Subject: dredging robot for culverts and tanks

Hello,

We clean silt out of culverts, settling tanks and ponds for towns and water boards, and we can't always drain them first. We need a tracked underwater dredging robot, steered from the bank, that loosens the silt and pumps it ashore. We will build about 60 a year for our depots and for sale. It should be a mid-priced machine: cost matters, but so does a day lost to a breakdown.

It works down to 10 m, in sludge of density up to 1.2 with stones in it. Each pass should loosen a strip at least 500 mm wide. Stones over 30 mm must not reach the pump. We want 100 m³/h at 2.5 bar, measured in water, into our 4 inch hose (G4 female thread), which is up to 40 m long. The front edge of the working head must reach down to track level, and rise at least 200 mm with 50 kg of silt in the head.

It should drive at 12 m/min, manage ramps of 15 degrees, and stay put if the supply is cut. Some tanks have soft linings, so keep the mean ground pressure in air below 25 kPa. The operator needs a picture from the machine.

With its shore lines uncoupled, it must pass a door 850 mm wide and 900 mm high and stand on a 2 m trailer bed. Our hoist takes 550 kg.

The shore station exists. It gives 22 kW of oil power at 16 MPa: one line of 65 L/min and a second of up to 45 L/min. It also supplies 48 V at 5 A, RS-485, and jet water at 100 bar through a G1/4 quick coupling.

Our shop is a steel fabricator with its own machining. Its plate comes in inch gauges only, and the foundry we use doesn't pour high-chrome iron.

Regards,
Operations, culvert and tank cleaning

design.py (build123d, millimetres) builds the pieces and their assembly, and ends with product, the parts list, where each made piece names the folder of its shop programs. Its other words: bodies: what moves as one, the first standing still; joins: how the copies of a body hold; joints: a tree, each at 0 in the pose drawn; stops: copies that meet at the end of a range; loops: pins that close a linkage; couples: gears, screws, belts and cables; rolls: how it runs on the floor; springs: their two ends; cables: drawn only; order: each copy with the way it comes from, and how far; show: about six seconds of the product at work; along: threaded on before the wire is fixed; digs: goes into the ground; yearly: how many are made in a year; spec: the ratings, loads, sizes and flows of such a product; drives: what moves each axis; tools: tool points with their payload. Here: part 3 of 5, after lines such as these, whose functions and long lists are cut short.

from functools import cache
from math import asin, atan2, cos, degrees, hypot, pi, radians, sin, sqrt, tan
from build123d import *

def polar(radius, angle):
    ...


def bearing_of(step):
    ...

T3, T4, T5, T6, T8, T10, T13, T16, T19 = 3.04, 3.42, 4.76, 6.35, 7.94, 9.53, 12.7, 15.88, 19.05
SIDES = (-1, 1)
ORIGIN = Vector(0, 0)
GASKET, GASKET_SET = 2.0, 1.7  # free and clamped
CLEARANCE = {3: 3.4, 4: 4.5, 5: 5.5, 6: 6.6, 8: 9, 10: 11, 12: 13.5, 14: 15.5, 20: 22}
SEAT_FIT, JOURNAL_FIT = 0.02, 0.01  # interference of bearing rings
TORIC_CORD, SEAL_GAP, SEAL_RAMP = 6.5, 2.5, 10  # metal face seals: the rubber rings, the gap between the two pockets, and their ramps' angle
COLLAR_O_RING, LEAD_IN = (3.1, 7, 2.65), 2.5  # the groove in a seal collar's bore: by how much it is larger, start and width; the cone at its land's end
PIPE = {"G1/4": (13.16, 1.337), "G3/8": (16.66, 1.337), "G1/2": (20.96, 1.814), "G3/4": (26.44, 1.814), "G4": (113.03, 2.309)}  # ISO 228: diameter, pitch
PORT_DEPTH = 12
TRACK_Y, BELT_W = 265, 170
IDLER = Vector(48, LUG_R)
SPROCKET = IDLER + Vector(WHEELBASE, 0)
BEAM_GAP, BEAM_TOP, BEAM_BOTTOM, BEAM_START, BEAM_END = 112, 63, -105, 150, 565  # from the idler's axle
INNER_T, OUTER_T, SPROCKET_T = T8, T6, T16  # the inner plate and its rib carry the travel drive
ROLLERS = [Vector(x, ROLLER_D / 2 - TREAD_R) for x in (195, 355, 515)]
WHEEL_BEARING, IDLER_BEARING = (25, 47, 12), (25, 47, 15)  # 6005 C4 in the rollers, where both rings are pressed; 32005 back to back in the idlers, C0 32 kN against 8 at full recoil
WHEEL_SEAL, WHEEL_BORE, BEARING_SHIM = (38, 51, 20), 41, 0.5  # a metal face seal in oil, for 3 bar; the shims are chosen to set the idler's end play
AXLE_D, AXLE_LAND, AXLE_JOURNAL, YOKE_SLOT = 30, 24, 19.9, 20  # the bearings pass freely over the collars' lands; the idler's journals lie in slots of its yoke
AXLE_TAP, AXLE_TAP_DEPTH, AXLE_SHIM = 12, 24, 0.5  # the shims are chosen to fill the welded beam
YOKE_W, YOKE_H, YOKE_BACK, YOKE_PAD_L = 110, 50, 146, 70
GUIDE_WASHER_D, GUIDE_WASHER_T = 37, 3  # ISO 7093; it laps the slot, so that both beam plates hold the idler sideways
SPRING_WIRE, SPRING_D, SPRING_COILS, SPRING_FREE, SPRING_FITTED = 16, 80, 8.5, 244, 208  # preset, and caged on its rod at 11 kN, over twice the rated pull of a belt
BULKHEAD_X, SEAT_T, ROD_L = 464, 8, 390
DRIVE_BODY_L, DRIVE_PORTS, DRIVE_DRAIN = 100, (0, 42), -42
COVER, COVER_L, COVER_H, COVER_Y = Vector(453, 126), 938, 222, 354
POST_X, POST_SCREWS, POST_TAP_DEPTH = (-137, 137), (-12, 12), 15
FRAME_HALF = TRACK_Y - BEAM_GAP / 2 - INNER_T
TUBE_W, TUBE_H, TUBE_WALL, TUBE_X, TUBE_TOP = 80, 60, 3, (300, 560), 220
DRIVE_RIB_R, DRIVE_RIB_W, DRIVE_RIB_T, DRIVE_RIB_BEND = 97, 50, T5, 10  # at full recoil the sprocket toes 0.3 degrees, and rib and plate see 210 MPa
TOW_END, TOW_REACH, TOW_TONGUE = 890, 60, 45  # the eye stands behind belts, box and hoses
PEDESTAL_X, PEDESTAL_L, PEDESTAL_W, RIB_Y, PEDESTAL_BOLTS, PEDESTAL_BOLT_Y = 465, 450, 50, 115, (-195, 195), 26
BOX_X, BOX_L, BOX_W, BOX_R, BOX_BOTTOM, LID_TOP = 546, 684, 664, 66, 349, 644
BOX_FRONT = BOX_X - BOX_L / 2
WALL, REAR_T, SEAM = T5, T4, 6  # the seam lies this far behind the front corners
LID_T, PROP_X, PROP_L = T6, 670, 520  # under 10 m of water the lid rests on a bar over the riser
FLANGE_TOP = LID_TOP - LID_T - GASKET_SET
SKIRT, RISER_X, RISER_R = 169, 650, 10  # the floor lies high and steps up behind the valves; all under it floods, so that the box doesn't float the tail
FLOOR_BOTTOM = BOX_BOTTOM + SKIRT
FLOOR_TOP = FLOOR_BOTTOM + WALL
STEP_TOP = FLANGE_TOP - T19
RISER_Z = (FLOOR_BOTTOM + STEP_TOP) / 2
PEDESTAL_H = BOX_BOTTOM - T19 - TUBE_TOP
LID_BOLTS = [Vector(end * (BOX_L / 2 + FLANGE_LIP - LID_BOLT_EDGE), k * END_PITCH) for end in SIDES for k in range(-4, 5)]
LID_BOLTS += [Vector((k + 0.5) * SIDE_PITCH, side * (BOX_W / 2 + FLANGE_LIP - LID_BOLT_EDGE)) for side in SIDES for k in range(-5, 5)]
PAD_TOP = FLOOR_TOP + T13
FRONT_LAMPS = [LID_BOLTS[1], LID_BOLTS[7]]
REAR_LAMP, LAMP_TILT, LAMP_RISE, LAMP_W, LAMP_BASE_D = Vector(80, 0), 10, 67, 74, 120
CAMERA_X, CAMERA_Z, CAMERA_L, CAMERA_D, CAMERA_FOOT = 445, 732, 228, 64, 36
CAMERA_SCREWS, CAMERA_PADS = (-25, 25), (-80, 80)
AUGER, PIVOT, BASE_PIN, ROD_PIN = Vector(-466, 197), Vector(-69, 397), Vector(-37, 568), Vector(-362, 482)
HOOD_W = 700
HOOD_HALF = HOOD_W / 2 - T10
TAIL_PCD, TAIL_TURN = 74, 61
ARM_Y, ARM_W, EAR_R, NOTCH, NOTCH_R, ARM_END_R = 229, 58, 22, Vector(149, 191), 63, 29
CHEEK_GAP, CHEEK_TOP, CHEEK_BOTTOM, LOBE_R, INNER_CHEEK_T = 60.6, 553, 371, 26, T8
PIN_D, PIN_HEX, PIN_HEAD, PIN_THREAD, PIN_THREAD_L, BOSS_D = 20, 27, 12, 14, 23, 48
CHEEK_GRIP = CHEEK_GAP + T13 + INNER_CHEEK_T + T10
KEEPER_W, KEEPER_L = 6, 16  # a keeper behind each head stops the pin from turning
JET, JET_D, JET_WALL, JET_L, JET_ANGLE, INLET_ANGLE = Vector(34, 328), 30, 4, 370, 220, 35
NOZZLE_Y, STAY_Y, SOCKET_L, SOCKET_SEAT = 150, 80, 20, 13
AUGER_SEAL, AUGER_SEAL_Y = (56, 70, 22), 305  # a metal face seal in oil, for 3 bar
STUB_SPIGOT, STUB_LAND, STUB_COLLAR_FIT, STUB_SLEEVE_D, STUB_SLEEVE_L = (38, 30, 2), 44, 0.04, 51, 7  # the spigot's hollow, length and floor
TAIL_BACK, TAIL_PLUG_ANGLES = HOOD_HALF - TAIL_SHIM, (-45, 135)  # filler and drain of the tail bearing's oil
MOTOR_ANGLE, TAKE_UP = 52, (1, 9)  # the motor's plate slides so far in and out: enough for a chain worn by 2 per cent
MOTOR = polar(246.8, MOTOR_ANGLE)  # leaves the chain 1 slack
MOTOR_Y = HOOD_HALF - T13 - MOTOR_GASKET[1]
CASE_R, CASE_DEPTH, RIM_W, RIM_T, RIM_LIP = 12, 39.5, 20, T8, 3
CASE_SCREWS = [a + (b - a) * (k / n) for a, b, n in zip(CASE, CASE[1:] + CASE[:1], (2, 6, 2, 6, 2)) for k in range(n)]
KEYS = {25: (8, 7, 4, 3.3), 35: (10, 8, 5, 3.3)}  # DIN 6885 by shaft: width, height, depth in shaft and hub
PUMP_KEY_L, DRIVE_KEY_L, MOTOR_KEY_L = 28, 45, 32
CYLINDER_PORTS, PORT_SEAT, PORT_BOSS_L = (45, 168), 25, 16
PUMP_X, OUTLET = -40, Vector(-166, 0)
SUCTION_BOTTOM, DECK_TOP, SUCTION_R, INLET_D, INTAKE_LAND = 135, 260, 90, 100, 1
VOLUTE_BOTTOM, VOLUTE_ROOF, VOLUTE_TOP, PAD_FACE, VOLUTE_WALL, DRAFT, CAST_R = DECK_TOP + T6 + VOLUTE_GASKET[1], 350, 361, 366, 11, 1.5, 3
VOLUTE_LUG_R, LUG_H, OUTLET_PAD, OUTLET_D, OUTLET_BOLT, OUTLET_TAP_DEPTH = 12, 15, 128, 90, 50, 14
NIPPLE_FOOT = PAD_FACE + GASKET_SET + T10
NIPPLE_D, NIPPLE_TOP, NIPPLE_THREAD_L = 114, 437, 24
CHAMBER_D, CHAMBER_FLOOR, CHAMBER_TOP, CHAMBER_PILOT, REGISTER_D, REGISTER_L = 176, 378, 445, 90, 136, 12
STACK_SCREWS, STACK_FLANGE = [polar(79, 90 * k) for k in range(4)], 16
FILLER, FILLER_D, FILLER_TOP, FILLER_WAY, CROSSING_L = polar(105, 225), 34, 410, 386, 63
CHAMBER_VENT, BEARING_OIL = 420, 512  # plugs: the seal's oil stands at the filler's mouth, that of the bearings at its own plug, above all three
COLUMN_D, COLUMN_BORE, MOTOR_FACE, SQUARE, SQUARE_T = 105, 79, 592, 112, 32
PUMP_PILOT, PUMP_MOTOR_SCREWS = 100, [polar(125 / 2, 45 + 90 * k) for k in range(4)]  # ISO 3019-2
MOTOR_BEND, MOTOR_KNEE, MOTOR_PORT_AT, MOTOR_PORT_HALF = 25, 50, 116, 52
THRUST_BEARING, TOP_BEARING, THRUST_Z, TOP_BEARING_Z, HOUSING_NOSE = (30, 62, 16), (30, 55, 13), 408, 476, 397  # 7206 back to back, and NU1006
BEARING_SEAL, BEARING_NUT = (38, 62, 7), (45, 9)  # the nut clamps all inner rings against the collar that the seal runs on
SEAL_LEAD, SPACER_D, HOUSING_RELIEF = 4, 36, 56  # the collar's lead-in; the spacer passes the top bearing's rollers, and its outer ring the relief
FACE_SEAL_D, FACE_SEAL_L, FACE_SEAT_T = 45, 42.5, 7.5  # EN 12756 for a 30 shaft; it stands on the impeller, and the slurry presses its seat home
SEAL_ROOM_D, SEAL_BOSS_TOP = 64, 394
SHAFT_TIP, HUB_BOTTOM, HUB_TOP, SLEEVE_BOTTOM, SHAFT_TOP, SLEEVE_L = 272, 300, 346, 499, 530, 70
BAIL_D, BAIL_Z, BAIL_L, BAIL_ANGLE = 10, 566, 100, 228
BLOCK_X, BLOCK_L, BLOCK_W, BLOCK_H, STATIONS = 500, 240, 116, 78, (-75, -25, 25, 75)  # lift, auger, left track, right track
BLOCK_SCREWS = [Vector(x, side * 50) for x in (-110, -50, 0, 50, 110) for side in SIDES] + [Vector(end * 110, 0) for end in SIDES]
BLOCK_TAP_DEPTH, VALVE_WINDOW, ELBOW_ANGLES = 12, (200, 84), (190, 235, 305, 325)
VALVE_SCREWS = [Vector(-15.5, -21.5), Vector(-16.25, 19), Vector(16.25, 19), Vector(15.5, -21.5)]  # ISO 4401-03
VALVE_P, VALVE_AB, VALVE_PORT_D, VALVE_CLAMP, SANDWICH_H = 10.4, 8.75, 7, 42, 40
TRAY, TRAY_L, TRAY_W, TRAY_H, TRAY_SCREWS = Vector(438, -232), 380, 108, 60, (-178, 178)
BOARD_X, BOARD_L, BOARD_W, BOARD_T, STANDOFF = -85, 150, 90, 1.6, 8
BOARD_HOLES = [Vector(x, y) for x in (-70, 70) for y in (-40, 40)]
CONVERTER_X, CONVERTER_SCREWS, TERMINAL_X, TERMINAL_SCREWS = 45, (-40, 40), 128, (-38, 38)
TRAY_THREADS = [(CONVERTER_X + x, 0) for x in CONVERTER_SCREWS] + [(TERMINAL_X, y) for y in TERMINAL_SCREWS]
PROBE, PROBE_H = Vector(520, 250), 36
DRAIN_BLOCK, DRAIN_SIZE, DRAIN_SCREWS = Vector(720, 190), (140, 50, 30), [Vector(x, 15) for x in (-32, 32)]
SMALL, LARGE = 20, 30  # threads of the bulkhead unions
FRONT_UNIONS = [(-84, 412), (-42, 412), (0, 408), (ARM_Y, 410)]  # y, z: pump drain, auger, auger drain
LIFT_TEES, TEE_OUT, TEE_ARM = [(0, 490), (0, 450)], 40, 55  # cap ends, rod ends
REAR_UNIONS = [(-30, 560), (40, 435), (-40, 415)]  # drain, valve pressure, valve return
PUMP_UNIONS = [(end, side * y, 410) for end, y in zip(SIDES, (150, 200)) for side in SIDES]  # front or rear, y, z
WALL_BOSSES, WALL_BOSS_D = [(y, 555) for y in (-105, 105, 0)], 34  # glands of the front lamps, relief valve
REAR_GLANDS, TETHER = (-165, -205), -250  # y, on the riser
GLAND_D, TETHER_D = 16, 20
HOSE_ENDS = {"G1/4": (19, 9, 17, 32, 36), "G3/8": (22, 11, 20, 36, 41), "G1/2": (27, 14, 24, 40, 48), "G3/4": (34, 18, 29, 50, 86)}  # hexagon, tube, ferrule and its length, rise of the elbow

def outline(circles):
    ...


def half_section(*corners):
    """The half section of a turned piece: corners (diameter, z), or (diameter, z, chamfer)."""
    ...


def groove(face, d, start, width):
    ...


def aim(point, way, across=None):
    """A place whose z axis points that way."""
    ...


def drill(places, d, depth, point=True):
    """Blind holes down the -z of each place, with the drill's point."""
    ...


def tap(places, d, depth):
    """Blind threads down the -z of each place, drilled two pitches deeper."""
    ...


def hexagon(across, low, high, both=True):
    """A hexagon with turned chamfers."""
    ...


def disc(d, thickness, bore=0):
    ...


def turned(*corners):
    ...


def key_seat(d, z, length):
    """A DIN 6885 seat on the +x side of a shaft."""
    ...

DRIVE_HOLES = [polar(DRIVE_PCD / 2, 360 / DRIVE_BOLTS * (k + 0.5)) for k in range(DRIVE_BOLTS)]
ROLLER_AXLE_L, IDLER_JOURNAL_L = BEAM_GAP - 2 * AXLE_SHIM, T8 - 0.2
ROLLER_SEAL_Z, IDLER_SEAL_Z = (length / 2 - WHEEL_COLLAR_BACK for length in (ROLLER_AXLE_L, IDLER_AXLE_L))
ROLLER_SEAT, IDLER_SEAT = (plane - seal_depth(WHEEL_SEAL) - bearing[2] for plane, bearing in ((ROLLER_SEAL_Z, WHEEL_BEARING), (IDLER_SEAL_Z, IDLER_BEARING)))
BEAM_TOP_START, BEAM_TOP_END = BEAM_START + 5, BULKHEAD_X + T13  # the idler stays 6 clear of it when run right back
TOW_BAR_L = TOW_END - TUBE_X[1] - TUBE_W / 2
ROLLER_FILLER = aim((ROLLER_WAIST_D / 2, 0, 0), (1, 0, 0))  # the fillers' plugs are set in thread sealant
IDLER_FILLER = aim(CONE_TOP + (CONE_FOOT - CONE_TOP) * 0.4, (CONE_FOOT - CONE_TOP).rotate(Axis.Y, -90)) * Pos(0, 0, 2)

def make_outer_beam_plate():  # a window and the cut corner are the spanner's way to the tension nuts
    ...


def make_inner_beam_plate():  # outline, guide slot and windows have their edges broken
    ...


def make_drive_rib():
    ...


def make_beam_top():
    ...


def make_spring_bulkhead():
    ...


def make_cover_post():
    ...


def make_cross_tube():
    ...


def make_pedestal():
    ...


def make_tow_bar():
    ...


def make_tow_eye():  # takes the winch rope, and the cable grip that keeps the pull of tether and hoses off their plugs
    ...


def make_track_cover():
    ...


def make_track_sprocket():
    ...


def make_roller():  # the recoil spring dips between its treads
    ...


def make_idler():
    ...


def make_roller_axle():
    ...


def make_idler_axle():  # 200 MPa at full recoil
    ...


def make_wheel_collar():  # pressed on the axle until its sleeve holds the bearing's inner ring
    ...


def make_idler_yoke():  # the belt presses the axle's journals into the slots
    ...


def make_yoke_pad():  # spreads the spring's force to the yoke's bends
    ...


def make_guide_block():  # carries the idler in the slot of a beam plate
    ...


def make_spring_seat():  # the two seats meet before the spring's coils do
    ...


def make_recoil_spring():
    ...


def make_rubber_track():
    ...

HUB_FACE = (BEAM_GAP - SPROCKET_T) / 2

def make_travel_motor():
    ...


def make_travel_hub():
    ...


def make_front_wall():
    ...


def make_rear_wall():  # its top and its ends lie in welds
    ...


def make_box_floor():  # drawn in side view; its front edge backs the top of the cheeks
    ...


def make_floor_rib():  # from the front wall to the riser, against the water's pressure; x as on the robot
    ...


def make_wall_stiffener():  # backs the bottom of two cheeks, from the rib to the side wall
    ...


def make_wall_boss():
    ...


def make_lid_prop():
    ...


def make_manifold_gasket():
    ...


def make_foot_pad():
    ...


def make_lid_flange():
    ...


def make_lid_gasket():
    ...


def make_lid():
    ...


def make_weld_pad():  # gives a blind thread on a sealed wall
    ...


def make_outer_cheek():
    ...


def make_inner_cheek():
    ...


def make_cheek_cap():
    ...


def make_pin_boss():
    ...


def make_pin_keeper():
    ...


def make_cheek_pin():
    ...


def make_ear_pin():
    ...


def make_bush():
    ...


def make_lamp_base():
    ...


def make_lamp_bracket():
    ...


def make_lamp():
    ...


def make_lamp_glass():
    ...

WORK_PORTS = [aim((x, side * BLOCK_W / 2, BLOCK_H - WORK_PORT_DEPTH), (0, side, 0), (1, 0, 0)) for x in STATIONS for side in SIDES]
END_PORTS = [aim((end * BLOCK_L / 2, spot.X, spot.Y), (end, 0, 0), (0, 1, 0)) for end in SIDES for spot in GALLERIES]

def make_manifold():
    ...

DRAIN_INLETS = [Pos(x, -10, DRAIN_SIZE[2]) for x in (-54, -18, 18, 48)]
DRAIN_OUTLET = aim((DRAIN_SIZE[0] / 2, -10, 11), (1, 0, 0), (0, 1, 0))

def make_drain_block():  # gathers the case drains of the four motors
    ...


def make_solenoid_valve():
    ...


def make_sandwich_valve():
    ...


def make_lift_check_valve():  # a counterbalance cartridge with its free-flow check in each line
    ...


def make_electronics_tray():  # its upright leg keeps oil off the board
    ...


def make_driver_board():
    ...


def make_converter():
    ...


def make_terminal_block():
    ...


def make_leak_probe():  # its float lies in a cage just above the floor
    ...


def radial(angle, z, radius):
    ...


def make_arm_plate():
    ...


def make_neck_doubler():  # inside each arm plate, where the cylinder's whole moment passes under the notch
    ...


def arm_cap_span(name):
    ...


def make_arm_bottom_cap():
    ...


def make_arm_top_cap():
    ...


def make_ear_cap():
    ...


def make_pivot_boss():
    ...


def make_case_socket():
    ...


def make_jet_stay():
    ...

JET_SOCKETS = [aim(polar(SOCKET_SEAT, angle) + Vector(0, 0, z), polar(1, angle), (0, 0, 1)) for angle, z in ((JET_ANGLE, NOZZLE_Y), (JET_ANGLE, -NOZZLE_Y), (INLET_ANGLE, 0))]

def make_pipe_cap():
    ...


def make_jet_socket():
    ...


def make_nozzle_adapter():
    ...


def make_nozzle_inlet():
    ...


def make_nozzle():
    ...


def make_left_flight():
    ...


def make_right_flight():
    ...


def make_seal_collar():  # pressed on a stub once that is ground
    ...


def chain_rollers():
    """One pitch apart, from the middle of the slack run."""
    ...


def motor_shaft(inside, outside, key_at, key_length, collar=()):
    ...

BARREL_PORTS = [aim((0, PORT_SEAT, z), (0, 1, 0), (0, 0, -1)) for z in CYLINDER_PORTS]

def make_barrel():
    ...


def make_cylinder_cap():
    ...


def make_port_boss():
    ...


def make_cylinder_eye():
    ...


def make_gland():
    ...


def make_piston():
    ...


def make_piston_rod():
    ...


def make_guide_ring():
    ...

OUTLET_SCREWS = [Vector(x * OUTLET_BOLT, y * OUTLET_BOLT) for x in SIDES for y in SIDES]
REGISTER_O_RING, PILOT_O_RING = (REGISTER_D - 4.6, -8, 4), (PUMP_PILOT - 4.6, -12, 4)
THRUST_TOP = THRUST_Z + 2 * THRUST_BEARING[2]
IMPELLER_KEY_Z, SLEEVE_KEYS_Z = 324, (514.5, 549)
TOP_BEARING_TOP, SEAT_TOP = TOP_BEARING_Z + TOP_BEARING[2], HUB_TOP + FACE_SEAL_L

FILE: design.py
def filler_boss():
    with BuildPart() as boss:
        extrude(outline([(FILLER, FILLER_D / 2), (FILLER * 0.84, FILLER_D / 2 - 1)]), FILLER_TOP - PAD_FACE + 2, taper=DRAFT)
    return boss.part


FILLER_MOUTH = Pos(FILLER.X, FILLER.Y, FILLER_TOP - PAD_FACE)
FILLER_CROSSING = aim(FILLER + FILLER.normalized() * (FILLER_D / 2) + Vector(0, 0, FILLER_WAY - PAD_FACE), FILLER)
CHAMBER_VENT_HOLE, BEARING_OIL_HOLE = radial(45, CHAMBER_VENT - PAD_FACE, CHAMBER_D / 2 + 1), radial(0, BEARING_OIL - CHAMBER_TOP, COLUMN_D / 2)
CHAMBER_WELL = [(d, z - PAD_FACE) for d, z in ((REGISTER_D - 11, CHAMBER_FLOOR + 6), (REGISTER_D - 23, CHAMBER_FLOOR), (88, CHAMBER_FLOOR), (76, SEAL_BOSS_TOP))]


def make_oil_chamber():
    top, seat, boss, pilot = (z - PAD_FACE for z in (CHAMBER_TOP, SEAT_TOP, SEAL_BOSS_TOP, VOLUTE_ROOF + 2))
    with BuildPart() as piece:
        revolve(half_section((SEAL_ROOM_D, pilot, 1), (CHAMBER_PILOT - 0.08, pilot, 1), (CHAMBER_PILOT - 0.08, 0), (CHAMBER_D + 4, 0), (CHAMBER_D, top), (REGISTER_D, top, 1.5), (REGISTER_D, top - REGISTER_L - 1),
                             (REGISTER_D - 8, top - REGISTER_L - 1), *CHAMBER_WELL, (36, boss), (36, seat), (FACE_SEAL_D, seat), (FACE_SEAL_D, seat - FACE_SEAT_T, 1), (SEAL_ROOM_D, seat - FACE_SEAT_T)), Axis.Z)
        add(filler_boss())
        with Locations(*STACK_SCREWS):
            Hole(CLEARANCE[8] / 2)
        drill([FILLER_MOUTH * Pos(0, 0, 2)], 22, 2, point=False)
        tap([FILLER_MOUTH], PIPE["G1/4"][0], PORT_DEPTH + 1.5)
        drill([FILLER_MOUTH], 6.8, FILLER_TOP - FILLER_WAY + 2)
        drill([FILLER_CROSSING], 6.8, CROSSING_L)  # closed by a set screw
        drill([FILLER_CROSSING], 8, 11, point=False)
        drill([CHAMBER_VENT_HOLE], 8.5, 30)
        drill([CHAMBER_VENT_HOLE], 10, 14, point=False)
    return piece.part


HOUSING_NECK = [(134, STACK_FLANGE), (134, STACK_FLANGE + 5), (COLUMN_D + 8, STACK_FLANGE + 9), (COLUMN_D, STACK_FLANGE + 16), (COLUMN_D, MOTOR_FACE - CHAMBER_TOP - 10)]
HOUSING_WAIST, BAIL_TAP_DEPTH = [(50, TOP_BEARING_TOP + 4 - CHAMBER_TOP), (COLUMN_BORE, TOP_BEARING_TOP + 7 - CHAMBER_TOP)], 11.5
BAIL_EYES = [aim((0, side * SQUARE / 2, BAIL_Z - CHAMBER_TOP), (0, side, 0)) for side in SIDES]


def square_head(stock=0):
    """The motor's flange, from the top of the oil chamber."""
    top = MOTOR_FACE - CHAMBER_TOP
    with BuildPart() as head:
        with BuildSketch(Plane.XY.offset(top - SQUARE_T - 6)):
            RectangleRounded(SQUARE, SQUARE, 12)
        extrude(amount=SQUARE_T + 6 + stock)
        revolve(half_section((0, top - SQUARE_T - 5), (100, top - SQUARE_T - 5), (160, top - SQUARE_T), (160, top + stock), (0, top + stock)), Axis.Z, mode=Mode.INTERSECT)
    return head.part


def make_bearing_housing():
    seat, upper, register = THRUST_BEARING[1] - SEAT_FIT / 2, TOP_BEARING[1] - 2 * SEAT_FIT, REGISTER_D - 0.08  # the upper ring is pressed up to its shoulder before the shaft comes, and its bearing has the clearance for that fit
    nose, thrust, shoulder, mouth, stop, top = (z - CHAMBER_TOP for z in (HOUSING_NOSE, THRUST_Z, THRUST_TOP, TOP_BEARING_Z, TOP_BEARING_TOP, MOTOR_FACE))
    with BuildPart() as piece:
        add(square_head())
        revolve(half_section((0, nose), (82, nose, 1), (82, -REGISTER_L), (register, -REGISTER_L, 1.5), *groove(register, *REGISTER_O_RING), (register, 0), (CHAMBER_D, 0), (CHAMBER_D, STACK_FLANGE, 1),
                             *HOUSING_NECK, (0, top - 10)), Axis.Z)
        revolve(half_section((0, nose), (seat + 2, nose), (seat, nose + 1), *groove(seat, 65, thrust - 2.15, 2.15), (seat, shoulder),  # DIN 472 62 x 2
                             (HOUSING_RELIEF, shoulder), (HOUSING_RELIEF, mouth - 2), (upper, mouth), (upper, stop), (50, stop), *HOUSING_WAIST, (COLUMN_BORE, top - 21),
                             (PUMP_PILOT + 0.03, top - 21), (PUMP_PILOT + 0.03, top - 1), (PUMP_PILOT + 2, top), (0, top)), Axis.Z, mode=Mode.SUBTRACT)
        with Locations(*[Pos(spot.X, spot.Y, STACK_FLANGE) for spot in STACK_SCREWS]):
            Hole(CLEARANCE[8] / 2, STACK_FLANGE)
        tap([Pos(spot.X, spot.Y, top) for spot in PUMP_MOTOR_SCREWS], 10, 20)
        tap(BAIL_EYES, 6, BAIL_TAP_DEPTH)
        drill([BEARING_OIL_HOLE], 10, 18)
    return piece.part


def outlet_square(thickness):
    with BuildPart() as piece:
        with BuildSketch():
            RectangleRounded(OUTLET_PAD, OUTLET_PAD, 14)
            Circle(OUTLET_D / 2 + 5, mode=Mode.SUBTRACT)
            with Locations(*OUTLET_SCREWS):
                Circle(CLEARANCE[8] / 2, mode=Mode.SUBTRACT)
        extrude(amount=thickness)
    return piece.part


def make_outlet_flange():
    return outlet_square(T10)


def make_outlet_gasket():
    return outlet_square(GASKET)


def make_outlet_nipple():  # G4 male thread
    top, d = NIPPLE_TOP - NIPPLE_FOOT, PIPE["G4"][0]
    relief = top - NIPPLE_THREAD_L
    return turned((INLET_D, 0), (NIPPLE_D, 0, 1), (NIPPLE_D, relief), (d - 3.5, relief), (d - 3.5, relief + 4), (d, relief + 4), (d, top, 1.5), (INLET_D, top))


def make_hose_coupling():
    d, depth = PIPE["G4"][0], NIPPLE_THREAD_L
    with BuildPart() as piece:
        revolve(half_section((d, 0), (136, 0, 1), (136, 12), (132, 13), (140, 15), (140, 34, 2), (122, 34), (122, 54), (150, 56), (150, 71, 2), (124, 71), (124, 64), (INLET_D, 64), (INLET_D, depth + 1), (d, depth + 1)), Axis.Z)
        with PolarLocations(0, 6, 30), Locations((69, 0, 24)):  # spanner ribs
            Box(7, 8, 18)
    return piece.part


BAIL_FLAT, BAIL_END, BAIL_R, BAIL_NUT = 22, 9, 20, 3.2
BAIL_HALF = SQUARE / 2 + BAIL_NUT + 0.2 * BAIL_D


def make_bail():
    """x from the eyes toward the bow."""
    half, flat_w = BAIL_HALF, 1.96 * BAIL_D
    with BuildPart() as piece:
        round_from = BAIL_FLAT - BAIL_END + 1.2 * BAIL_D
        with BuildLine() as line:
            FilletPolyline((round_from, -half), (BAIL_L, -half), (BAIL_L, half), (round_from, half), radius=BAIL_R)
        with BuildSketch(Plane.YZ.offset(round_from)):
            with Locations((-half, 0)):
                Circle(BAIL_D / 2)
        sweep(path=line.line)
        for side in SIDES:
            with Locations((BAIL_FLAT / 2 - BAIL_END, side * half, 0)):
                Box(BAIL_FLAT, 0.4 * BAIL_D, flat_w)
            with BuildSketch(Plane.YZ.offset(BAIL_FLAT - BAIL_END)):
                with Locations((side * half, 0)):
                    Rectangle(0.4 * BAIL_D, flat_w)
            with BuildSketch(Plane.YZ.offset(round_from)):
                with Locations((side * half, 0)):
                    Circle(BAIL_D / 2)
            loft()
        with Locations(aim((0, 0, 0), (0, 1, 0))):
            Hole(CLEARANCE[6] / 2)
    return piece.part


BENT_AXIS = Pos(0, 0, MOTOR_KNEE) * Rot(0, MOTOR_BEND, 0)
PUMP_PORTS = [BENT_AXIS * aim((-4, side * MOTOR_PORT_HALF, MOTOR_PORT_AT), (0, side, 0), (-cos(radians(62)), 0, -sin(radians(62)))) for side in SIDES]
PUMP_DRAIN = BENT_AXIS * Rot(0, 0, 20) * aim((-50, 0, 52), (-1, 0, 0), (0, 0, -1)) * Rot(0, 0, 25)
PLATE_RIVETS, PORT_BLOCK_SCREWS = [(205, 84), (245, 84), (245, 50)], [Vector(-41, side * 8) for side in SIDES]  # angle and height on the pad; the screws of the motor's end cover


def make_pump_motor():
    with BuildPart() as piece:
        with BuildSketch():
            RectangleRounded(SQUARE, SQUARE, 12)
        extrude(amount=18)
        revolve(half_section((0, -20), (PUMP_PILOT, -20, 1), *groove(PUMP_PILOT, *PILOT_O_RING), (PUMP_PILOT, 0), (0, 0)), Axis.Z)
        with BuildSketch(Plane.XY.offset(18)):
            Circle(45)
        with BuildSketch(Plane(Pos(2, 0, MOTOR_KNEE) * Rot(0, MOTOR_BEND / 2, 0))):
            Circle(42)
        with BuildSketch(Plane(BENT_AXIS).offset(66)):
            Circle(45)
        loft()
        with Locations(BENT_AXIS):
            add(Solid.revolve(half_section((0, 64), (96, 64, 1), (96, 92), (92, 93), (96, 94), (96, 102, 2), (0, 102)), 360, Axis.Z))
        with BuildSketch(Plane(BENT_AXIS).offset(42)):  # the pad for the rating plate
            Circle(48)
            Polygon(ORIGIN, polar(80, 205), polar(80, 255), align=None, mode=Mode.INTERSECT)
        extrude(amount=24)
        with BuildSketch(Plane(BENT_AXIS).offset(98)):
            with Locations((-6, 0)):
                RectangleRounded(62, 2 * MOTOR_PORT_HALF, 12)
        extrude(amount=38)
        drill([BENT_AXIS * radial(angle, z, 48) for angle, z in PLATE_RIVETS], 2.5, 3)
        with Locations(BENT_AXIS * Pos(0, 0, 102)), Locations(*PORT_BLOCK_SCREWS):
            Cylinder(4.5, 6, align=(Align.CENTER, Align.CENTER, Align.MIN))
            add(key_socket(5, 6, 3), mode=Mode.SUBTRACT)
        with Locations(PUMP_DRAIN):
            Cylinder(16, 14, align=(Align.CENTER, Align.CENTER, Align.MAX))
        with Locations(*[Pos(spot.X, spot.Y, 18) for spot in PUMP_MOTOR_SCREWS]):
            Hole(CLEARANCE[10] / 2, 18)
        Cylinder(12.55, 60, mode=Mode.SUBTRACT)
        drill(PUMP_PORTS, PIPE["G3/4"][0], PORT_DEPTH + 3)
        drill([PUMP_DRAIN], PIPE["G1/2"][0], PORT_DEPTH + 3)
    return piece.part


def make_pump_motor_shaft():
    shoulder = MOTOR_FACE - SLEEVE_BOTTOM - SLEEVE_L - 0.3
    return motor_shaft(29.8, 60, MOTOR_FACE - SLEEVE_KEYS_Z[1], PUMP_KEY_L, groove(25, 32, 20.2, shoulder - 20.2))


def make_face_seal_seat():
    return disc(FACE_SEAL_D, FACE_SEAT_T, 31)


def make_face_seal():  # the bellows grips the shaft at its foot
    length = FACE_SEAL_L - FACE_SEAT_T
    return turned((29.2, 0), (38, 0), (47, 4), (47, length - 4), (42, length - 4), (42, length), (30.5, length), (30.5, 10), (29.2, 8))


# ---- Standard parts ----

HEX_HEADS = {5: (8, 3.5), 8: (13, 5.3), 10: (16, 6.4), 12: (18, 7.5), 14: (21, 8.8)}
SOCKET_HEADS = {3: (5.5, 2.5), 4: (7, 3), 5: (8.5, 4), 6: (10, 5), 8: (13, 6), 10: (16, 8), 12: (18, 10)}
BUTTON_HEADS = {6: (10.5, 3.3, 4), 8: (14, 4.4, 5)}


def shank(d, length):
    return half_section((0, 0), (d, 0), (d, -length, min(0.6, 0.12 * d)), (0, -length))


def key_socket(across, top, depth):
    return Solid.extrude(Face(Wire.make_polygon([polar(across / sqrt(3), 60 * k) + Vector(0, 0, top) for k in range(6)])), (0, 0, -depth))


@cache
def hex_bolt(d, length):
    with BuildPart() as piece:
        revolve(shank(d, length), Axis.Z)
        add(hexagon(HEX_HEADS[d][0], 0, HEX_HEADS[d][1]))
    return piece.part


@cache
def cap_screw(d, length):
    head, key = SOCKET_HEADS[d]
    with BuildPart() as piece:
        revolve(shank(d, length), Axis.Z)
        revolve(half_section((0, 0), (head, 0), (head, d, d / 10), (0, d)), Axis.Z)
        add(key_socket(key, d, 0.55 * d), mode=Mode.SUBTRACT)
    return piece.part


@cache
def button_screw(d, length):
    head, height, key = BUTTON_HEADS[d]
    with BuildPart() as piece:
        revolve(shank(d, length), Axis.Z)
        revolve(half_section((0, 0), (head, 0), (head, 0.15 * height), (0.8 * head, 0.65 * height), (0.45 * head, height), (0, height)), Axis.Z)
        add(key_socket(key, height, 0.6 * height), mode=Mode.SUBTRACT)
    return piece.part


@cache
def set_screw(d, length):
    with BuildPart() as piece:
        revolve(shank(d, length), Axis.Z)
        add(key_socket(d / 2, 0, 0.39 * length), mode=Mode.SUBTRACT)
    return piece.part


@cache
def nut(d, across, height, collar=0):
    with BuildPart() as piece:
        add(hexagon(across, 0, height))
        if collar:
            revolve(half_section((0, height), (0.94 * across, height), (0.8 * across, height + collar), (0, height + collar)), Axis.Z)
        Hole(d / 2)
    return piece.part


@cache
def inner_ring(bore, outside, width):
    return disc(bore + 0.32 * (outside - bore), width, bore)


@cache
def outer_ring(bore, outside, width):
    inside = bore + 0.32 * (outside - bore) + 0.1
    return turned((inside, 0.3), (outside - 0.3 * (outside - bore), 0.3), (outside - 0.3 * (outside - bore), 0), (outside, 0), (outside, width),
                  (outside - 0.3 * (outside - bore), width), (outside - 0.3 * (outside - bore), width - 0.3), (inside, width - 0.3))


@cache
def lip_seal(shaft, outside, width):
    return turned((outside, 0), (outside, width), (shaft + 2, width), (shaft, 1.5), (shaft + 4, 0.5), (shaft + 6, width - 2), (outside - 4, width - 2), (outside - 4, 0))


@cache
def seal_ring(bore, outside, height):
    """One of the two rings of a metal face seal, with its lapped face on z = 0."""
    return turned((bore, 0.5), (outside - 4, 0), (outside, 0), (outside, 2), (outside - 6.5, 2), (outside - 9.5, height / 2), (bore, height / 2))


@cache
def toric(bore, outside, height):
    """The rubber ring that seals, drives and loads it, squeezed by a fifth between the two ramps."""
    with BuildPart() as piece:
        with Locations((0, 0, 5.5)):
            Torus((outside - 9 + TORIC_CORD) / 2, TORIC_CORD / 2)
    return piece.part


def circlip(inside, outside, thickness):
    with BuildPart() as piece:
        add(disc(outside, thickness, inside))
        with Locations((outside / 2, 0, 0)):
            Box(outside / 2, 6, 3 * thickness, mode=Mode.SUBTRACT)
    return piece.part


def o_ring(bore, cord):
    with BuildPart() as piece:
        Torus((bore + cord) / 2, cord / 2)
    return piece.part


@cache
def key(d, length):
    """It lies in its shaft's coordinates, about z = 0."""
    with BuildPart() as piece:
        extrude(key_seat(d, 0, length), KEYS[d][1])
    return piece.part


def hose_end_reach(size, elbow):
    """Where the hose leaves its fitting."""
    _, tube, _, ferrule, rise = HOSE_ENDS[size]
    return aim((1.5 * tube + 3 + ferrule, 0, rise), (1, 0, 0)) if elbow else Pos(0, 0, rise - 1.5 * tube + ferrule)


@cache
def hose_end(size, elbow=True):
    """A port adapter with the swivel nut and crimped ferrule of its hose; an elbow leaves along +x."""
    across, tube, ferrule, length, rise = HOSE_ENDS[size]
    bend = 1.5 * tube
    top = rise - bend
    with BuildPart() as piece:
        Cylinder(PIPE[size][0] / 2, PORT_DEPTH - 1, align=(Align.CENTER, Align.CENTER, Align.MAX))
        add(hexagon(across, 0, 0.27 * top))
        Cylinder(0.38 * across, top, align=(Align.CENTER, Align.CENTER, Align.MIN))
        add(hexagon(across, 0.42 * top, top))
        if elbow:
            with BuildLine(Plane.XZ) as line:
                TangentArc((0, top), (bend, rise), tangent=(0, 1))
                Line((bend, rise), (bend + 3, rise))
            with BuildSketch(Plane.XY.offset(top)):
                Circle(tube / 2)
            sweep(path=line.line)
        with Locations(hose_end_reach(size, elbow)):
            Cylinder(ferrule / 2, length, align=(Align.CENTER, Align.CENTER, Align.MAX))
    return piece.part


UNION_OUT, UNION_IN = 54, 48
TEE_BRANCHES = [aim((side * TEE_ARM, 0, TEE_OUT), (side, 0, 0)) for side in SIDES]


def make_lift_tee():  # a bulkhead tee that feeds both cylinders; z = 0 on the wall's outside
    across, tube, ferrule, length, _ = HOSE_ENDS["G1/4"]
    with BuildPart() as piece:
        revolve(half_section((0, -UNION_IN), (SMALL - 2.5, -UNION_IN, 1), (SMALL - 2.5, -20), (SMALL, -20), (SMALL, TEE_OUT + 11, 1), (0, TEE_OUT + 11)), Axis.Z)
        add(hexagon(1.36 * SMALL, 0, 7))
        with Locations(*TEE_BRANCHES):
            Cylinder(tube / 2, TEE_ARM, align=(Align.CENTER, Align.CENTER, Align.MAX))
            Cylinder(ferrule / 2, length, align=(Align.CENTER, Align.CENTER, Align.MAX))
            add(hexagon(across, 12 - TEE_ARM, 2 - length))
    return piece.part


@cache
def union(d):
    """A bulkhead union with the ends of both its hoses; z = 0 on the wall's outside."""
    with BuildPart() as piece:
        revolve(half_section((0, -UNION_IN), (d - 2.5, -UNION_IN, 1), (d - 2.5, -20), (d, -20), (d, UNION_OUT, 1), (0, UNION_OUT)), Axis.Z)
        add(hexagon(1.36 * d, 0, 7))
        add(hexagon(1.2 * d, 10, 24))
    return piece.part


def port_plug(size):
    with BuildPart() as piece:
        revolve(shank(PIPE[size][0], PORT_DEPTH - 1), Axis.Z)
        add(hexagon(HOSE_ENDS[size][0], 0, 7))
    return piece.part


def make_cable_gland():
    with BuildPart() as piece:
        revolve(half_section((0, -14), (GLAND_D, -14), (GLAND_D, 5.5), (21, 5.5), (21, 25, 3), (0, 25)), Axis.Z)
        add(hexagon(20, 0, 3.5))
        Hole(3.5)
    return piece.part


ELBOW_GLAND_MOUTH = aim((34, 0, 18), (1, 0, 0))


def make_elbow_gland():
    with BuildPart() as piece:
        revolve(half_section((0, -12), (GLAND_D, -12), (GLAND_D, 28, 2), (0, 28)), Axis.Z)
        add(hexagon(22, 0, 5))
        with Locations(ELBOW_GLAND_MOUTH):
            Cylinder(7, 34, align=(Align.CENTER, Align.CENTER, Align.MAX))
            add(hexagon(19, -16, 0))
    return piece.part


def make_relief_valve():
    with BuildPart() as piece:
        revolve(half_section((0, -12), (GLAND_D, -12), (GLAND_D, 22), (10, 22), (10, 28), (18, 28), (18, 32, 1), (0, 32)), Axis.Z)
        add(hexagon(27, 0, 22))
    return piece.part


def make_grease_nipple():
    with BuildPart() as piece:
        revolve(half_section((0, -5.5), (8, -5.5, 0.5), (8, 3), (4.5, 4.5), (4.5, 6), (6.5, 8), (4.5, 10.5), (0, 10.5)), Axis.Z)
        add(hexagon(9, 0, 3))
    return piece.part


def make_bearing_nut():
    d, height = BEARING_NUT
    with BuildPart() as piece:
        revolve(half_section((30, 0), (38, 0), (d, 2), (d, height, 0.5), (30, height)), Axis.Z)
        with PolarLocations(d / 2, 4):
            Box(4, 5, 3 * height, mode=Mode.SUBTRACT)
    return piece.part


def make_tether_connector():
    with BuildPart() as piece:
        revolve(half_section((0, -18), (TETHER_D, -18), (TETHER_D, 8), (30, 8), (30, 42, 2), (0, 42)), Axis.Z)
        add(hexagon(30, 0, 8))
    return piece.part


# ---- Places ----

def upright(at, y, thickness=0):
    """For a piece drawn in side view: its middle lies at y."""
    return Pos(at.X, y + thickness / 2, at.Y) * Rot(90, 0, 0)


def crosswise(at, y, way):
    """For a round piece whose axis points along y."""
    return aim((at.X, y, at.Y), (0, way, 0), (1, 0, 0))


def on_track(at, side, out, way=1):
    return crosswise(at, side * (TRACK_Y + out), side * way)


def on_tensioner(side, x, way=1):
    return aim((IDLER.X + x, side * TRACK_Y, IDLER.Y), (way, 0, 0), (0, 1, 0))


def on_box(spot, z):
    return Pos(BOX_X + spot.X, spot.Y, z)


def on_wall(end, y, z):
    return aim((BOX_X + end * BOX_L / 2, y, z), (end, 0, 0), (0, 1, 0))


def on_riser(y):
    return aim((RISER_X + WALL / 2, y, RISER_Z), (1, 0, 0), (0, 1, 0))


def on_pump(z, spot=ORIGIN):
    return Pos(PUMP_X + spot.X, spot.Y, z)


def on_arm_edge(name, side):
    start, end = arm_cap_span(name)
    way = (end - start).normalized()
    middle = AUGER + (start + end) / 2 + Vector(-way.Y, way.X) * 2
    return aim((middle.X, side * ARM_Y, middle.Y), (-way.Y, 0, way.X), (way.X, 0, way.Y))


def in_mesh(centre, away):
    """A sprocket's place, turned so that a roller of the chain lies in its seat on the far side from the other sprocket."""
    roller = max(chain_rollers(), key=lambda spot: spot.dot(away))
    return crosswise(AUGER + centre, 0, 1) * Rot(0, 0, -bearing_of(roller - centre))


def up(z):
    return Pos(0, 0, z)


def behind(place):
    """The inside of the wall that a place lies on."""
    return place * FLIP * up(REAR_T if place.position.X > RISER_X + WALL else WALL)


FLIP = Rot(180, 0, 0)
TURNS = (Pos(), FLIP)
ROLLER_PLACES, IDLER_PLACES = [on_track(IDLER + spot, side, 0) for side in SIDES for spot in ROLLERS], [on_track(IDLER, side, 0) for side in SIDES]
ROLLER_SEATS, IDLER_SEATS = ([place * turn * up(z) for place in places for turn in TURNS] for places, z in ((ROLLER_PLACES, ROLLER_SEAT), (IDLER_PLACES, IDLER_SEAT)))
WHEEL_ENDS = [place * turn * up(z) for places, z in ((ROLLER_PLACES, ROLLER_SEAL_Z), (IDLER_PLACES, IDLER_SEAL_Z)) for place in places for turn in TURNS]
WHEEL_SEALS = [place * turn for place in WHEEL_ENDS for turn in TURNS[::-1]]  # the half in the wheel, then that in the collar
WHEEL_PLUGS = [place * ROLLER_FILLER * up(-0.5) for place in ROLLER_PLACES] + [place * IDLER_FILLER * up(-3) for place in IDLER_PLACES]
COLLAR_RING = up(COLLAR_O_RING[1] + COLLAR_O_RING[2] / 2)
TRAVEL_DRIVES = [on_track(SPROCKET, side, -BEAM_GAP / 2) for side in SIDES]
TRAVEL_ELBOWS, TRAVEL_DRAINS = ([aim((SPROCKET.X + dx, side * (TRACK_Y - BEAM_GAP / 2 - DRIVE_BODY_L), SPROCKET.Y), (0, -side, 0), (0, 0, 1)) for side in SIDES for dx in row]
                                for row in (DRIVE_PORTS, [DRIVE_DRAIN]))
SMALL_UNIONS = [on_wall(-1, *spot) for spot in FRONT_UNIONS] + [on_wall(1, *spot) for spot in REAR_UNIONS]
LARGE_UNIONS, TEES = [on_wall(*spot) for spot in PUMP_UNIONS], [on_wall(-1, *spot) for spot in LIFT_TEES]
GLANDS, BOSS_MOUTHS = [on_riser(y) for y in REAR_GLANDS], [on_wall(-1, *spot) * up(T16) * Rot(0, 0, 90) for spot in WALL_BOSSES]
BLOCK = Pos(BLOCK_X, 0, FLOOR_BOTTOM - GASKET_SET - BLOCK_H)
VALVES = [BLOCK * Pos(x, 0, BLOCK_H + SANDWICH_H) for x in STATIONS]
BLOCK_ELBOWS = [BLOCK * aim(port.position, port.z_axis.direction, polar(1, ELBOW_ANGLES[k // 2]).rotate(Axis.X, 90)) for k, port in enumerate(WORK_PORTS)]
SHELF, DRAINS = Pos(TRAY.X, TRAY.Y, PAD_TOP), Pos(DRAIN_BLOCK.X, DRAIN_BLOCK.Y, STEP_TOP - WALL - T13) * FLIP * Rot(0, 0, 90)
FLOOR_PADS = [Pos(spot) * up(FLOOR_TOP) for spot in [TRAY + Vector(x, 0) for x in TRAY_SCREWS] + [PROBE]] + [DRAINS * Pos(spot) * up(-T13) for spot in DRAIN_SCREWS]
LID_PADS = [REAR_LAMP] + [Vector(CAMERA_X + x - BOX_X, 0) for x in CAMERA_PADS]
LAMP_FEET = [on_box(spot, LID_TOP) for spot in FRONT_LAMPS] + [on_box(REAR_LAMP, LID_TOP + T13)]
LAMP_MOUNTS = [foot * aim((0, 0, T5), (facing, 0, 0), (0, facing, 0)) for foot, facing in zip(LAMP_FEET, (-1, -1, 1))]
LAMPS = [mount * Pos(0, LAMP_RISE, 0) * Rot(LAMP_TILT, 0, 0) for mount in LAMP_MOUNTS]
CAMERA = aim((CAMERA_X, 0, CAMERA_Z), (-1, 0, 0), (0, -1, 0))
CHEEK_OUT, CHEEK_IN = ARM_Y + CHEEK_GAP / 2 + T13, ARM_Y - CHEEK_GAP / 2 - INNER_CHEEK_T
PINS = [(crosswise(at, side * y, side), CHEEK_GRIP) for at, y in ((PIVOT, CHEEK_OUT), (BASE_PIN, CHEEK_OUT + T10)) for side in SIDES]
PINS += [(crosswise(ROD_PIN, side * ARM_Y - ARM_W / 2, -1), ARM_W) for side in SIDES]  # both from the left, clear of the chain case
KEEPERS = [place * Rot(0, 0, 30 * place.z_axis.direction.Y) * Pos((PIN_HEX + KEEPER_W) / 2 + 0.3, 0) for place, _ in PINS]
JET_PIPE = upright(AUGER + JET, 0)
JET_MOUTHS = [JET_PIPE * place * up(SOCKET_L) for place in JET_SOCKETS]
RIM_Y = HOOD_W / 2 + CASE_DEPTH + RIM_T
AUGER_AXIS, AUGER_HUB, MOTOR_HUB = crosswise(AUGER, 0, 1), in_mesh(ORIGIN, -MOTOR), in_mesh(MOTOR, MOTOR)
DRIVE_SEALS, TAIL_SEALS = ([AUGER_AXIS * end * up(AUGER_SEAL_Y) * turn for turn in TURNS] for end in TURNS)  # the half in the housing, then that in the collar
TAIL_CUP = AUGER_AXIS * up(-TAIL_BACK) * Rot(0, 0, -TAIL_TURN)
AUGER_MOTOR = crosswise(AUGER + MOTOR, MOTOR_Y, -1)
PLATE = crosswise(AUGER + MOTOR, HOOD_HALF, -1) * Rot(0, 0, MOTOR_ANGLE)
CASE_WALLS = upright(AUGER, HOOD_W / 2 + CASE_DEPTH / 2, CASE_DEPTH)
CASE_SEATS = [crosswise(AUGER + spot, RIM_Y + GASKET_SET + T3, 1) for spot in CASE_SCREWS]
RAM_WAY = Vector((ROD_PIN - BASE_PIN).X, 0, (ROD_PIN - BASE_PIN).Y).normalized()
RAMS = [aim((BASE_PIN.X, side * ARM_Y, BASE_PIN.Y), RAM_WAY, (0, 1, 0)) for side in SIDES]
RAM_ELBOWS = [ram * port * up(PORT_BOSS_L) for ram in RAMS for port in BARREL_PORTS]
PUMP_MOTOR = on_pump(MOTOR_FACE)
PUMP_MOTOR_SHAFT = PUMP_MOTOR * FLIP
OIL_PLUGS = [(on_pump(PAD_FACE) * CHAMBER_VENT_HOLE, 2), (on_pump(CHAMBER_TOP) * BEARING_OIL_HOLE, 1)]
SPRING_START = BULKHEAD_X - SEAT_T - SPRING_FITTED

if __name__ == "__main__":
    outer_beam_plate, inner_beam_plate, beam_top, spring_bulkhead = make_outer_beam_plate(), make_inner_beam_plate(), make_beam_top(), make_spring_bulkhead()

    cover_post, cross_tube, pedestal, track_cover, rubber_track = make_cover_post(), make_cross_tube(), make_pedestal(), make_track_cover(), make_rubber_track()
    roller, roller_axle, idler, idler_axle, idler_yoke = make_roller(), make_roller_axle(), make_idler(), make_idler_axle(), make_idler_yoke()
    spring_seat, recoil_spring, track_sprocket, travel_motor, travel_hub = make_spring_seat(), make_recoil_spring(), make_track_sprocket(), make_travel_motor(), make_travel_hub()
    floor_rib, neck_doubler, lift_tee, drive_rib = make_floor_rib(), make_neck_doubler(), make_lift_tee(), make_drive_rib()
    wheel_collar, auger_collar, axle_o_ring, stub_o_ring = make_wheel_collar(), make_seal_collar(), o_ring(AXLE_LAND, 2), o_ring(STUB_LAND, 2)
    yoke_pad, guide_block, wall_stiffener, wall_boss = make_yoke_pad(), make_guide_block(), make_wall_stiffener(), make_wall_boss()
    pin_keeper, grease_nipple, case_socket, elbow_gland, guide_ring = make_pin_keeper(), make_grease_nipple(), make_case_socket(), make_elbow_gland(), make_guide_ring()
    axle_shim, bearing_shim, washer_8, washer_10 = disc(32, AXLE_SHIM, 13), disc(31, BEARING_SHIM, 25.1), disc(16, 1.6, 8.4), disc(20, 2, 10.5)
    guide_washer = disc(GUIDE_WASHER_D, GUIDE_WASHER_T, 13)
    bonded_seal_6, clinch_nut = disc(11, 1, 6.7), turned((4, -0.9), (5.4, -0.9), (5.4, 0), (7.9, 0), (7.9, 2), (4, 2))
    foot_pad, weld_pad, outer_cheek, inner_cheek, cheek_cap, pin_boss = make_foot_pad(), make_weld_pad(), make_outer_cheek(), make_inner_cheek(), make_cheek_cap(), make_pin_boss()
    solenoid_valve, sandwich_valve, cable_gland = make_solenoid_valve(), make_sandwich_valve(), make_cable_gland()
    lamp_base, lamp_bracket, lamp, lamp_glass = make_lamp_base(), make_lamp_bracket(), make_lamp(), make_lamp_glass()
    arm_plate, arm_bottom_cap, arm_top_cap, ear_cap, pivot_boss = make_arm_plate(), make_arm_bottom_cap(), make_arm_top_cap(), make_ear_cap(), make_pivot_boss()
    jet_stay, pipe_cap, jet_socket, nozzle_adapter, nozzle_inlet, nozzle = make_jet_stay(), make_pipe_cap(), make_jet_socket(), make_nozzle_adapter(), make_nozzle_inlet(), make_nozzle()
    left_flight, right_flight, cheek_pin, ear_pin, bush = make_left_flight(), make_right_flight(), make_cheek_pin(), make_ear_pin(), make_bush()
    barrel, cylinder_cap, port_boss, cylinder_eye, gland, piston, piston_rod = make_barrel(), make_cylinder_cap(), make_port_boss(), make_cylinder_eye(), make_gland(), make_piston(), make_piston_rod()
    washer_12, washer_14, standoff, tension_rod = disc(24, 2.5, 13), disc(28, 2.5, 15), disc(4.2, STANDOFF, 3), turned((0, 0), (20, 0), (20, -ROD_L, 0.6), (0, -ROD_L))
    assembly = Compound(children=[
        *[upright(Vector(x, TUBE_TOP - TUBE_H / 2), 0) * cross_tube for x in TUBE_X],  # Cross tube
        *[upright(IDLER, side * (TRACK_Y - (BEAM_GAP + INNER_T) / 2), INNER_T) * inner_beam_plate for side in SIDES],  # Inner beam plate
        *[upright(IDLER, side * (FRAME_HALF - DRIVE_RIB_W / 2)) * drive_rib for side in SIDES],  # Drive rib
        *[upright(IDLER, side * (TRACK_Y + (BEAM_GAP + OUTER_T) / 2), OUTER_T) * outer_beam_plate for side in SIDES],  # Outer beam plate
        *[Pos(IDLER.X + (BEAM_TOP_START + BEAM_TOP_END) / 2, side * TRACK_Y, IDLER.Y + BEAM_TOP - T3) * beam_top for side in SIDES],  # Beam top
        *[on_tensioner(side, BULKHEAD_X) * spring_bulkhead for side in SIDES],  # Spring bulkhead
        *[on_track(COVER + Vector(x, 0), side, BEAM_GAP / 2 + OUTER_T) * cover_post for side in SIDES for x in POST_X],  # Cover post
        *[aim((PEDESTAL_X, side * (RIB_Y + PEDESTAL_BOLT_Y), TUBE_TOP + PEDESTAL_H / 2), (side, 0, 0), (0, 0, 1)) * pedestal for side in SIDES],  # Pedestal
        aim((TOW_END - TOW_BAR_L, 0, TUBE_TOP - TUBE_H / 2), (1, 0, 0), (0, 1, 0)) * make_tow_bar(),  # Tow bar-1
        upright(Vector(TOW_END, TUBE_TOP - TUBE_H / 2), 0, T13) * make_tow_eye(),  # Tow eye-1
        *[place * roller for place in ROLLER_PLACES],  # Roller
        *[place * roller_axle for place in ROLLER_PLACES],  # Roller axle
        *[place * idler for place in IDLER_PLACES],  # Idler
        *[place * idler_axle for place in IDLER_PLACES],  # Idler axle
        *[place * inner_ring(*WHEEL_BEARING) for place in ROLLER_SEATS],  # Wheel bearing inner
        *[place * outer_ring(*WHEEL_BEARING) for place in ROLLER_SEATS],  # Wheel bearing outer
        *[place * inner_ring(*IDLER_BEARING) for place in IDLER_SEATS],  # Idler bearing inner
        *[place * outer_ring(*IDLER_BEARING) for place in IDLER_SEATS],  # Idler bearing outer
        *[place * up(-BEARING_SHIM) * bearing_shim for place in IDLER_SEATS],  # Bearing shim
        *[place * wheel_collar for place in WHEEL_ENDS],  # Wheel collar
        *[place * COLLAR_RING * axle_o_ring for place in WHEEL_ENDS],  # Axle O-ring
        *[place * seal_ring(*WHEEL_SEAL) for place in WHEEL_SEALS],  # Wheel seal
        *[place * toric(*WHEEL_SEAL) for place in WHEEL_SEALS],  # Wheel toric
        *[place * set_screw(6, 8) for place in WHEEL_PLUGS],  # Wheel plug
        *[place * turn * up(ROLLER_AXLE_L / 2) * axle_shim for place in ROLLER_PLACES for turn in TURNS],  # Axle shim
        *[place * turn * up(BEAM_GAP / 2 + wall) * hex_bolt(12, 25) for place in ROLLER_PLACES for turn, wall in zip(TURNS, (OUTER_T, INNER_T))],  # Roller bolt
        *[place * turn * up(YOKE_W / 2) * guide_block for place in IDLER_PLACES for turn in TURNS],  # Guide block
        *[place * turn * up(YOKE_W / 2 + T10) * guide_washer for place in IDLER_PLACES for turn in TURNS],  # Guide washer
        *[place * turn * up(YOKE_W / 2 + T10 + GUIDE_WASHER_T) * cap_screw(12, 30) for place in IDLER_PLACES for turn in TURNS],  # Idler screw
        *[Pos(IDLER.X + YOKE_BACK + T8, side * TRACK_Y, IDLER.Y) * Rot(0, 0, 90) * idler_yoke for side in SIDES],  # Idler yoke
        *[on_tensioner(side, YOKE_BACK - 12, -1) * tension_rod for side in SIDES],  # Tension rod
        *[on_tensioner(side, YOKE_BACK + T8) * yoke_pad for side in SIDES],  # Yoke pad
        *[on_tensioner(side, x, way) * nut(20, 30, 10) for side in SIDES for x, way in ((YOKE_BACK, -1), (SPRING_START - SEAT_T - 18, -1), (BULKHEAD_X + T13 + 18, 1))],  # Lock nut
        *[on_tensioner(side, x, way) * nut(20, 30, 18) for side in SIDES for x, way in ((YOKE_BACK + T8 + T16, 1), (SPRING_START - SEAT_T, -1), (BULKHEAD_X + T13, 1))],  # Tension nut
        *[on_tensioner(side, x, way) * spring_seat for side in SIDES for x, way in ((SPRING_START - SEAT_T, 1), (BULKHEAD_X, -1))],  # Spring seat
        *[on_tensioner(side, SPRING_START) * recoil_spring for side in SIDES],  # Recoil spring
        *[place * travel_motor for place in TRAVEL_DRIVES],  # Travel motor
        *[place * travel_hub for place in TRAVEL_DRIVES],  # Travel hub
        *[place * Pos(spot) * FLIP * up(INNER_T) * cap_screw(10, 20) for place in TRAVEL_DRIVES for spot in DRIVE_HOLES],  # Travel screw
        *[upright(SPROCKET, side * TRACK_Y, SPROCKET_T) * track_sprocket for side in SIDES],  # Track sprocket
        *[place * Pos(spot) * up(HUB_FACE + SPROCKET_T) * cap_screw(10, 30) for place in TRAVEL_DRIVES for spot in DRIVE_HOLES],  # Sprocket screw
        *[place * hose_end("G3/8") for place in TRAVEL_ELBOWS],  # Travel elbow
        *[place * hose_end("G1/4") for place in TRAVEL_DRAINS],  # Travel drain elbow
        *[upright(IDLER, side * TRACK_Y) * rubber_track for side in SIDES],  # Rubber track
        *[upright(COVER, side * (COVER_Y + T3 / 2), T3) * track_cover for side in SIDES],  # Track cover
        *[crosswise(COVER + Vector(x, z), side * (COVER_Y + T3), side) * washer_8 for side in SIDES for x in POST_X for z in POST_SCREWS],  # Cover washer
        *[crosswise(COVER + Vector(x, z), side * (COVER_Y + T3 + 1.6), side) * button_screw(8, 16) for side in SIDES for x in POST_X for z in POST_SCREWS],  # Cover screw
        upright(Vector(BOX_X, FLOOR_BOTTOM), 0) * make_box_floor(),  # Box floor-1
        on_box(ORIGIN, BOX_BOTTOM) * make_front_wall(),  # Front wall-1
        on_box(ORIGIN, BOX_BOTTOM) * make_rear_wall(),  # Rear wall-1
        on_box(ORIGIN, FLANGE_TOP - T19) * make_lid_flange(),  # Lid flange-1
        *[upright(Vector(0, BOX_BOTTOM), side * RIB_Y, T5) * floor_rib for side in SIDES],  # Floor rib
        *[on_box(ORIGIN, CHEEK_BOTTOM) * turn * up(-T5 / 2) * wall_stiffener for turn in (FLIP, Pos())],  # Wall stiffener
        *[place * up(-T16) * wall_boss for place in BOSS_MOUTHS],  # Wall boss
        aim((PROP_X, 0, STEP_TOP + T19 / 2), (1, 0, 0), (0, 0, 1)) * make_lid_prop(),  # Lid prop-1
        *[Pos(PEDESTAL_X + x, side * RIB_Y, BOX_BOTTOM - T19) * foot_pad for side in SIDES for x in PEDESTAL_BOLTS],  # Foot pad
        *[Pos(PEDESTAL_X + x, side * RIB_Y, BOX_BOTTOM - T19 - T5) * FLIP * hex_bolt(12, 20) for side in SIDES for x in PEDESTAL_BOLTS],  # Foot bolt
        *[place * weld_pad for place in FLOOR_PADS],  # Weld pad
        *[on_box(spot, LID_TOP) * weld_pad for spot in LID_PADS],  # Weld pad
        *[upright(PIVOT, side * (CHEEK_OUT - T13 / 2), T13) * outer_cheek for side in SIDES],  # Outer cheek
        *[upright(PIVOT, side * (CHEEK_IN + INNER_CHEEK_T / 2), INNER_CHEEK_T) * inner_cheek for side in SIDES],  # Inner cheek
        *[Pos(BOX_FRONT / 2 + 5, side * ARM_Y, CHEEK_TOP - T3 - 2) * cheek_cap for side in SIDES],  # Cheek cap
        *[crosswise(at, side * y, side) * pin_boss for side in SIDES for at, y in ((BASE_PIN, CHEEK_OUT), (BASE_PIN, CHEEK_OUT - T13 - T10), (BASE_PIN, CHEEK_IN + INNER_CHEEK_T), (PIVOT, CHEEK_IN - T10))],  # Pin boss
        on_box(ORIGIN, FLANGE_TOP - (GASKET - GASKET_SET) / 2) * make_lid_gasket(),  # Lid gasket-1
        on_box(ORIGIN, LID_TOP - LID_T) * make_lid(),  # Lid-1
        *[on_box(spot, LID_TOP) * hex_bolt(8, 16) for spot in LID_BOLTS if spot not in FRONT_LAMPS],  # Lid bolt
        *[place * union(SMALL) for place in SMALL_UNIONS],  # Small union
        *[place * lift_tee for place in TEES],  # Lift tee
        *[behind(place) * nut(SMALL, 30, 10) for place in SMALL_UNIONS + TEES],  # Small union nut
        *[place * union(LARGE) for place in LARGE_UNIONS],  # Large union
        *[behind(place) * nut(LARGE, 41, 10) for place in LARGE_UNIONS],  # Large union nut
        *[place * cable_gland for place in GLANDS],  # Cable gland
        *[behind(place) * nut(GLAND_D, 24, 8) for place in GLANDS],  # Gland nut
        *[place * elbow_gland for place in BOSS_MOUTHS[:2]],  # Elbow gland
        BOSS_MOUTHS[2] * make_relief_valve(),  # Box relief valve-1
        on_riser(TETHER) * make_tether_connector(),  # Tether connector-1
        behind(on_riser(TETHER)) * nut(TETHER_D, 30, 10),  # Connector nut-1
        BLOCK * make_manifold(),  # Manifold-1
        BLOCK * up(BLOCK_H - (GASKET - GASKET_SET) / 2) * make_manifold_gasket(),  # Manifold gasket-1
        *[Pos(BLOCK_X + spot.X, spot.Y, FLOOR_TOP) * cap_screw(6, 16) for spot in BLOCK_SCREWS],  # Manifold screw
        VALVES[0] * up(-SANDWICH_H) * make_lift_check_valve(),  # Lift check valve-1
        VALVES[1] * up(-SANDWICH_H) * sandwich_valve,  # Auger relief valve-1
        *[place * up(-SANDWICH_H) * sandwich_valve for place in VALVES[2:]],  # Track compensator
        *[place * solenoid_valve for place in VALVES],  # Solenoid valve
        *[place * Pos(spot.X, spot.Y, VALVE_CLAMP) * cap_screw(5, 90) for place in VALVES for spot in VALVE_SCREWS],  # Stack screw
        *[place * hose_end("G3/8") for place in BLOCK_ELBOWS],  # Manifold elbow
        *[BLOCK * place * hose_end("G3/8", False) for place in END_PORTS[2:]],  # Manifold fitting
        *[BLOCK * place * port_plug("G3/8") for place in END_PORTS[:2]],  # Gallery plug
        DRAINS * make_drain_block(),  # Drain block-1
        *[DRAINS * Pos(spot.X, spot.Y, DRAIN_SIZE[2]) * cap_screw(8, 40) for spot in DRAIN_SCREWS],  # Drain screw
        *[DRAINS * place * hose_end("G1/4", False) for place in DRAIN_INLETS],  # Drain fitting
        DRAINS * DRAIN_OUTLET * hose_end("G3/8", False),  # Drain outlet-1
        SHELF * aim((0, 0, 0), (1, 0, 0), (0, 1, 0)) * make_electronics_tray(),  # Electronics tray-1
        *[SHELF * Pos(x, 0, T3) * cap_screw(8, 12) for x in TRAY_SCREWS],  # Tray screw
        *[SHELF * Pos(BOARD_X + spot.X, spot.Y, 0) * standoff for spot in BOARD_HOLES],  # Standoff
        *[SHELF * Pos(x, y, 0) * FLIP * clinch_nut for x, y in TRAY_THREADS],  # Clinch nut
        SHELF * Pos(BOARD_X, 0, STANDOFF) * make_driver_board(),  # Driver board-1
        *[SHELF * Pos(BOARD_X + spot.X, spot.Y, STANDOFF + BOARD_T) * cap_screw(3, 6) for spot in BOARD_HOLES],  # Board screw
        SHELF * Pos(CONVERTER_X, 0, T3) * make_converter(),  # Converter-1
        SHELF * Pos(TERMINAL_X, 0, T3) * Rot(0, 0, 90) * make_terminal_block(),  # Terminal block-1
        *[SHELF * Pos(x, y, T3 + 3) * cap_screw(4, 8) for x, y in TRAY_THREADS],  # Unit screw
        Pos(PROBE.X, PROBE.Y, PAD_TOP) * make_leak_probe(),  # Leak probe-1
        Pos(PROBE.X, PROBE.Y, PAD_TOP + 6) * cap_screw(8, 16),  # Probe screw-1
        *[place * lamp_base for place in LAMP_FEET],  # Lamp base
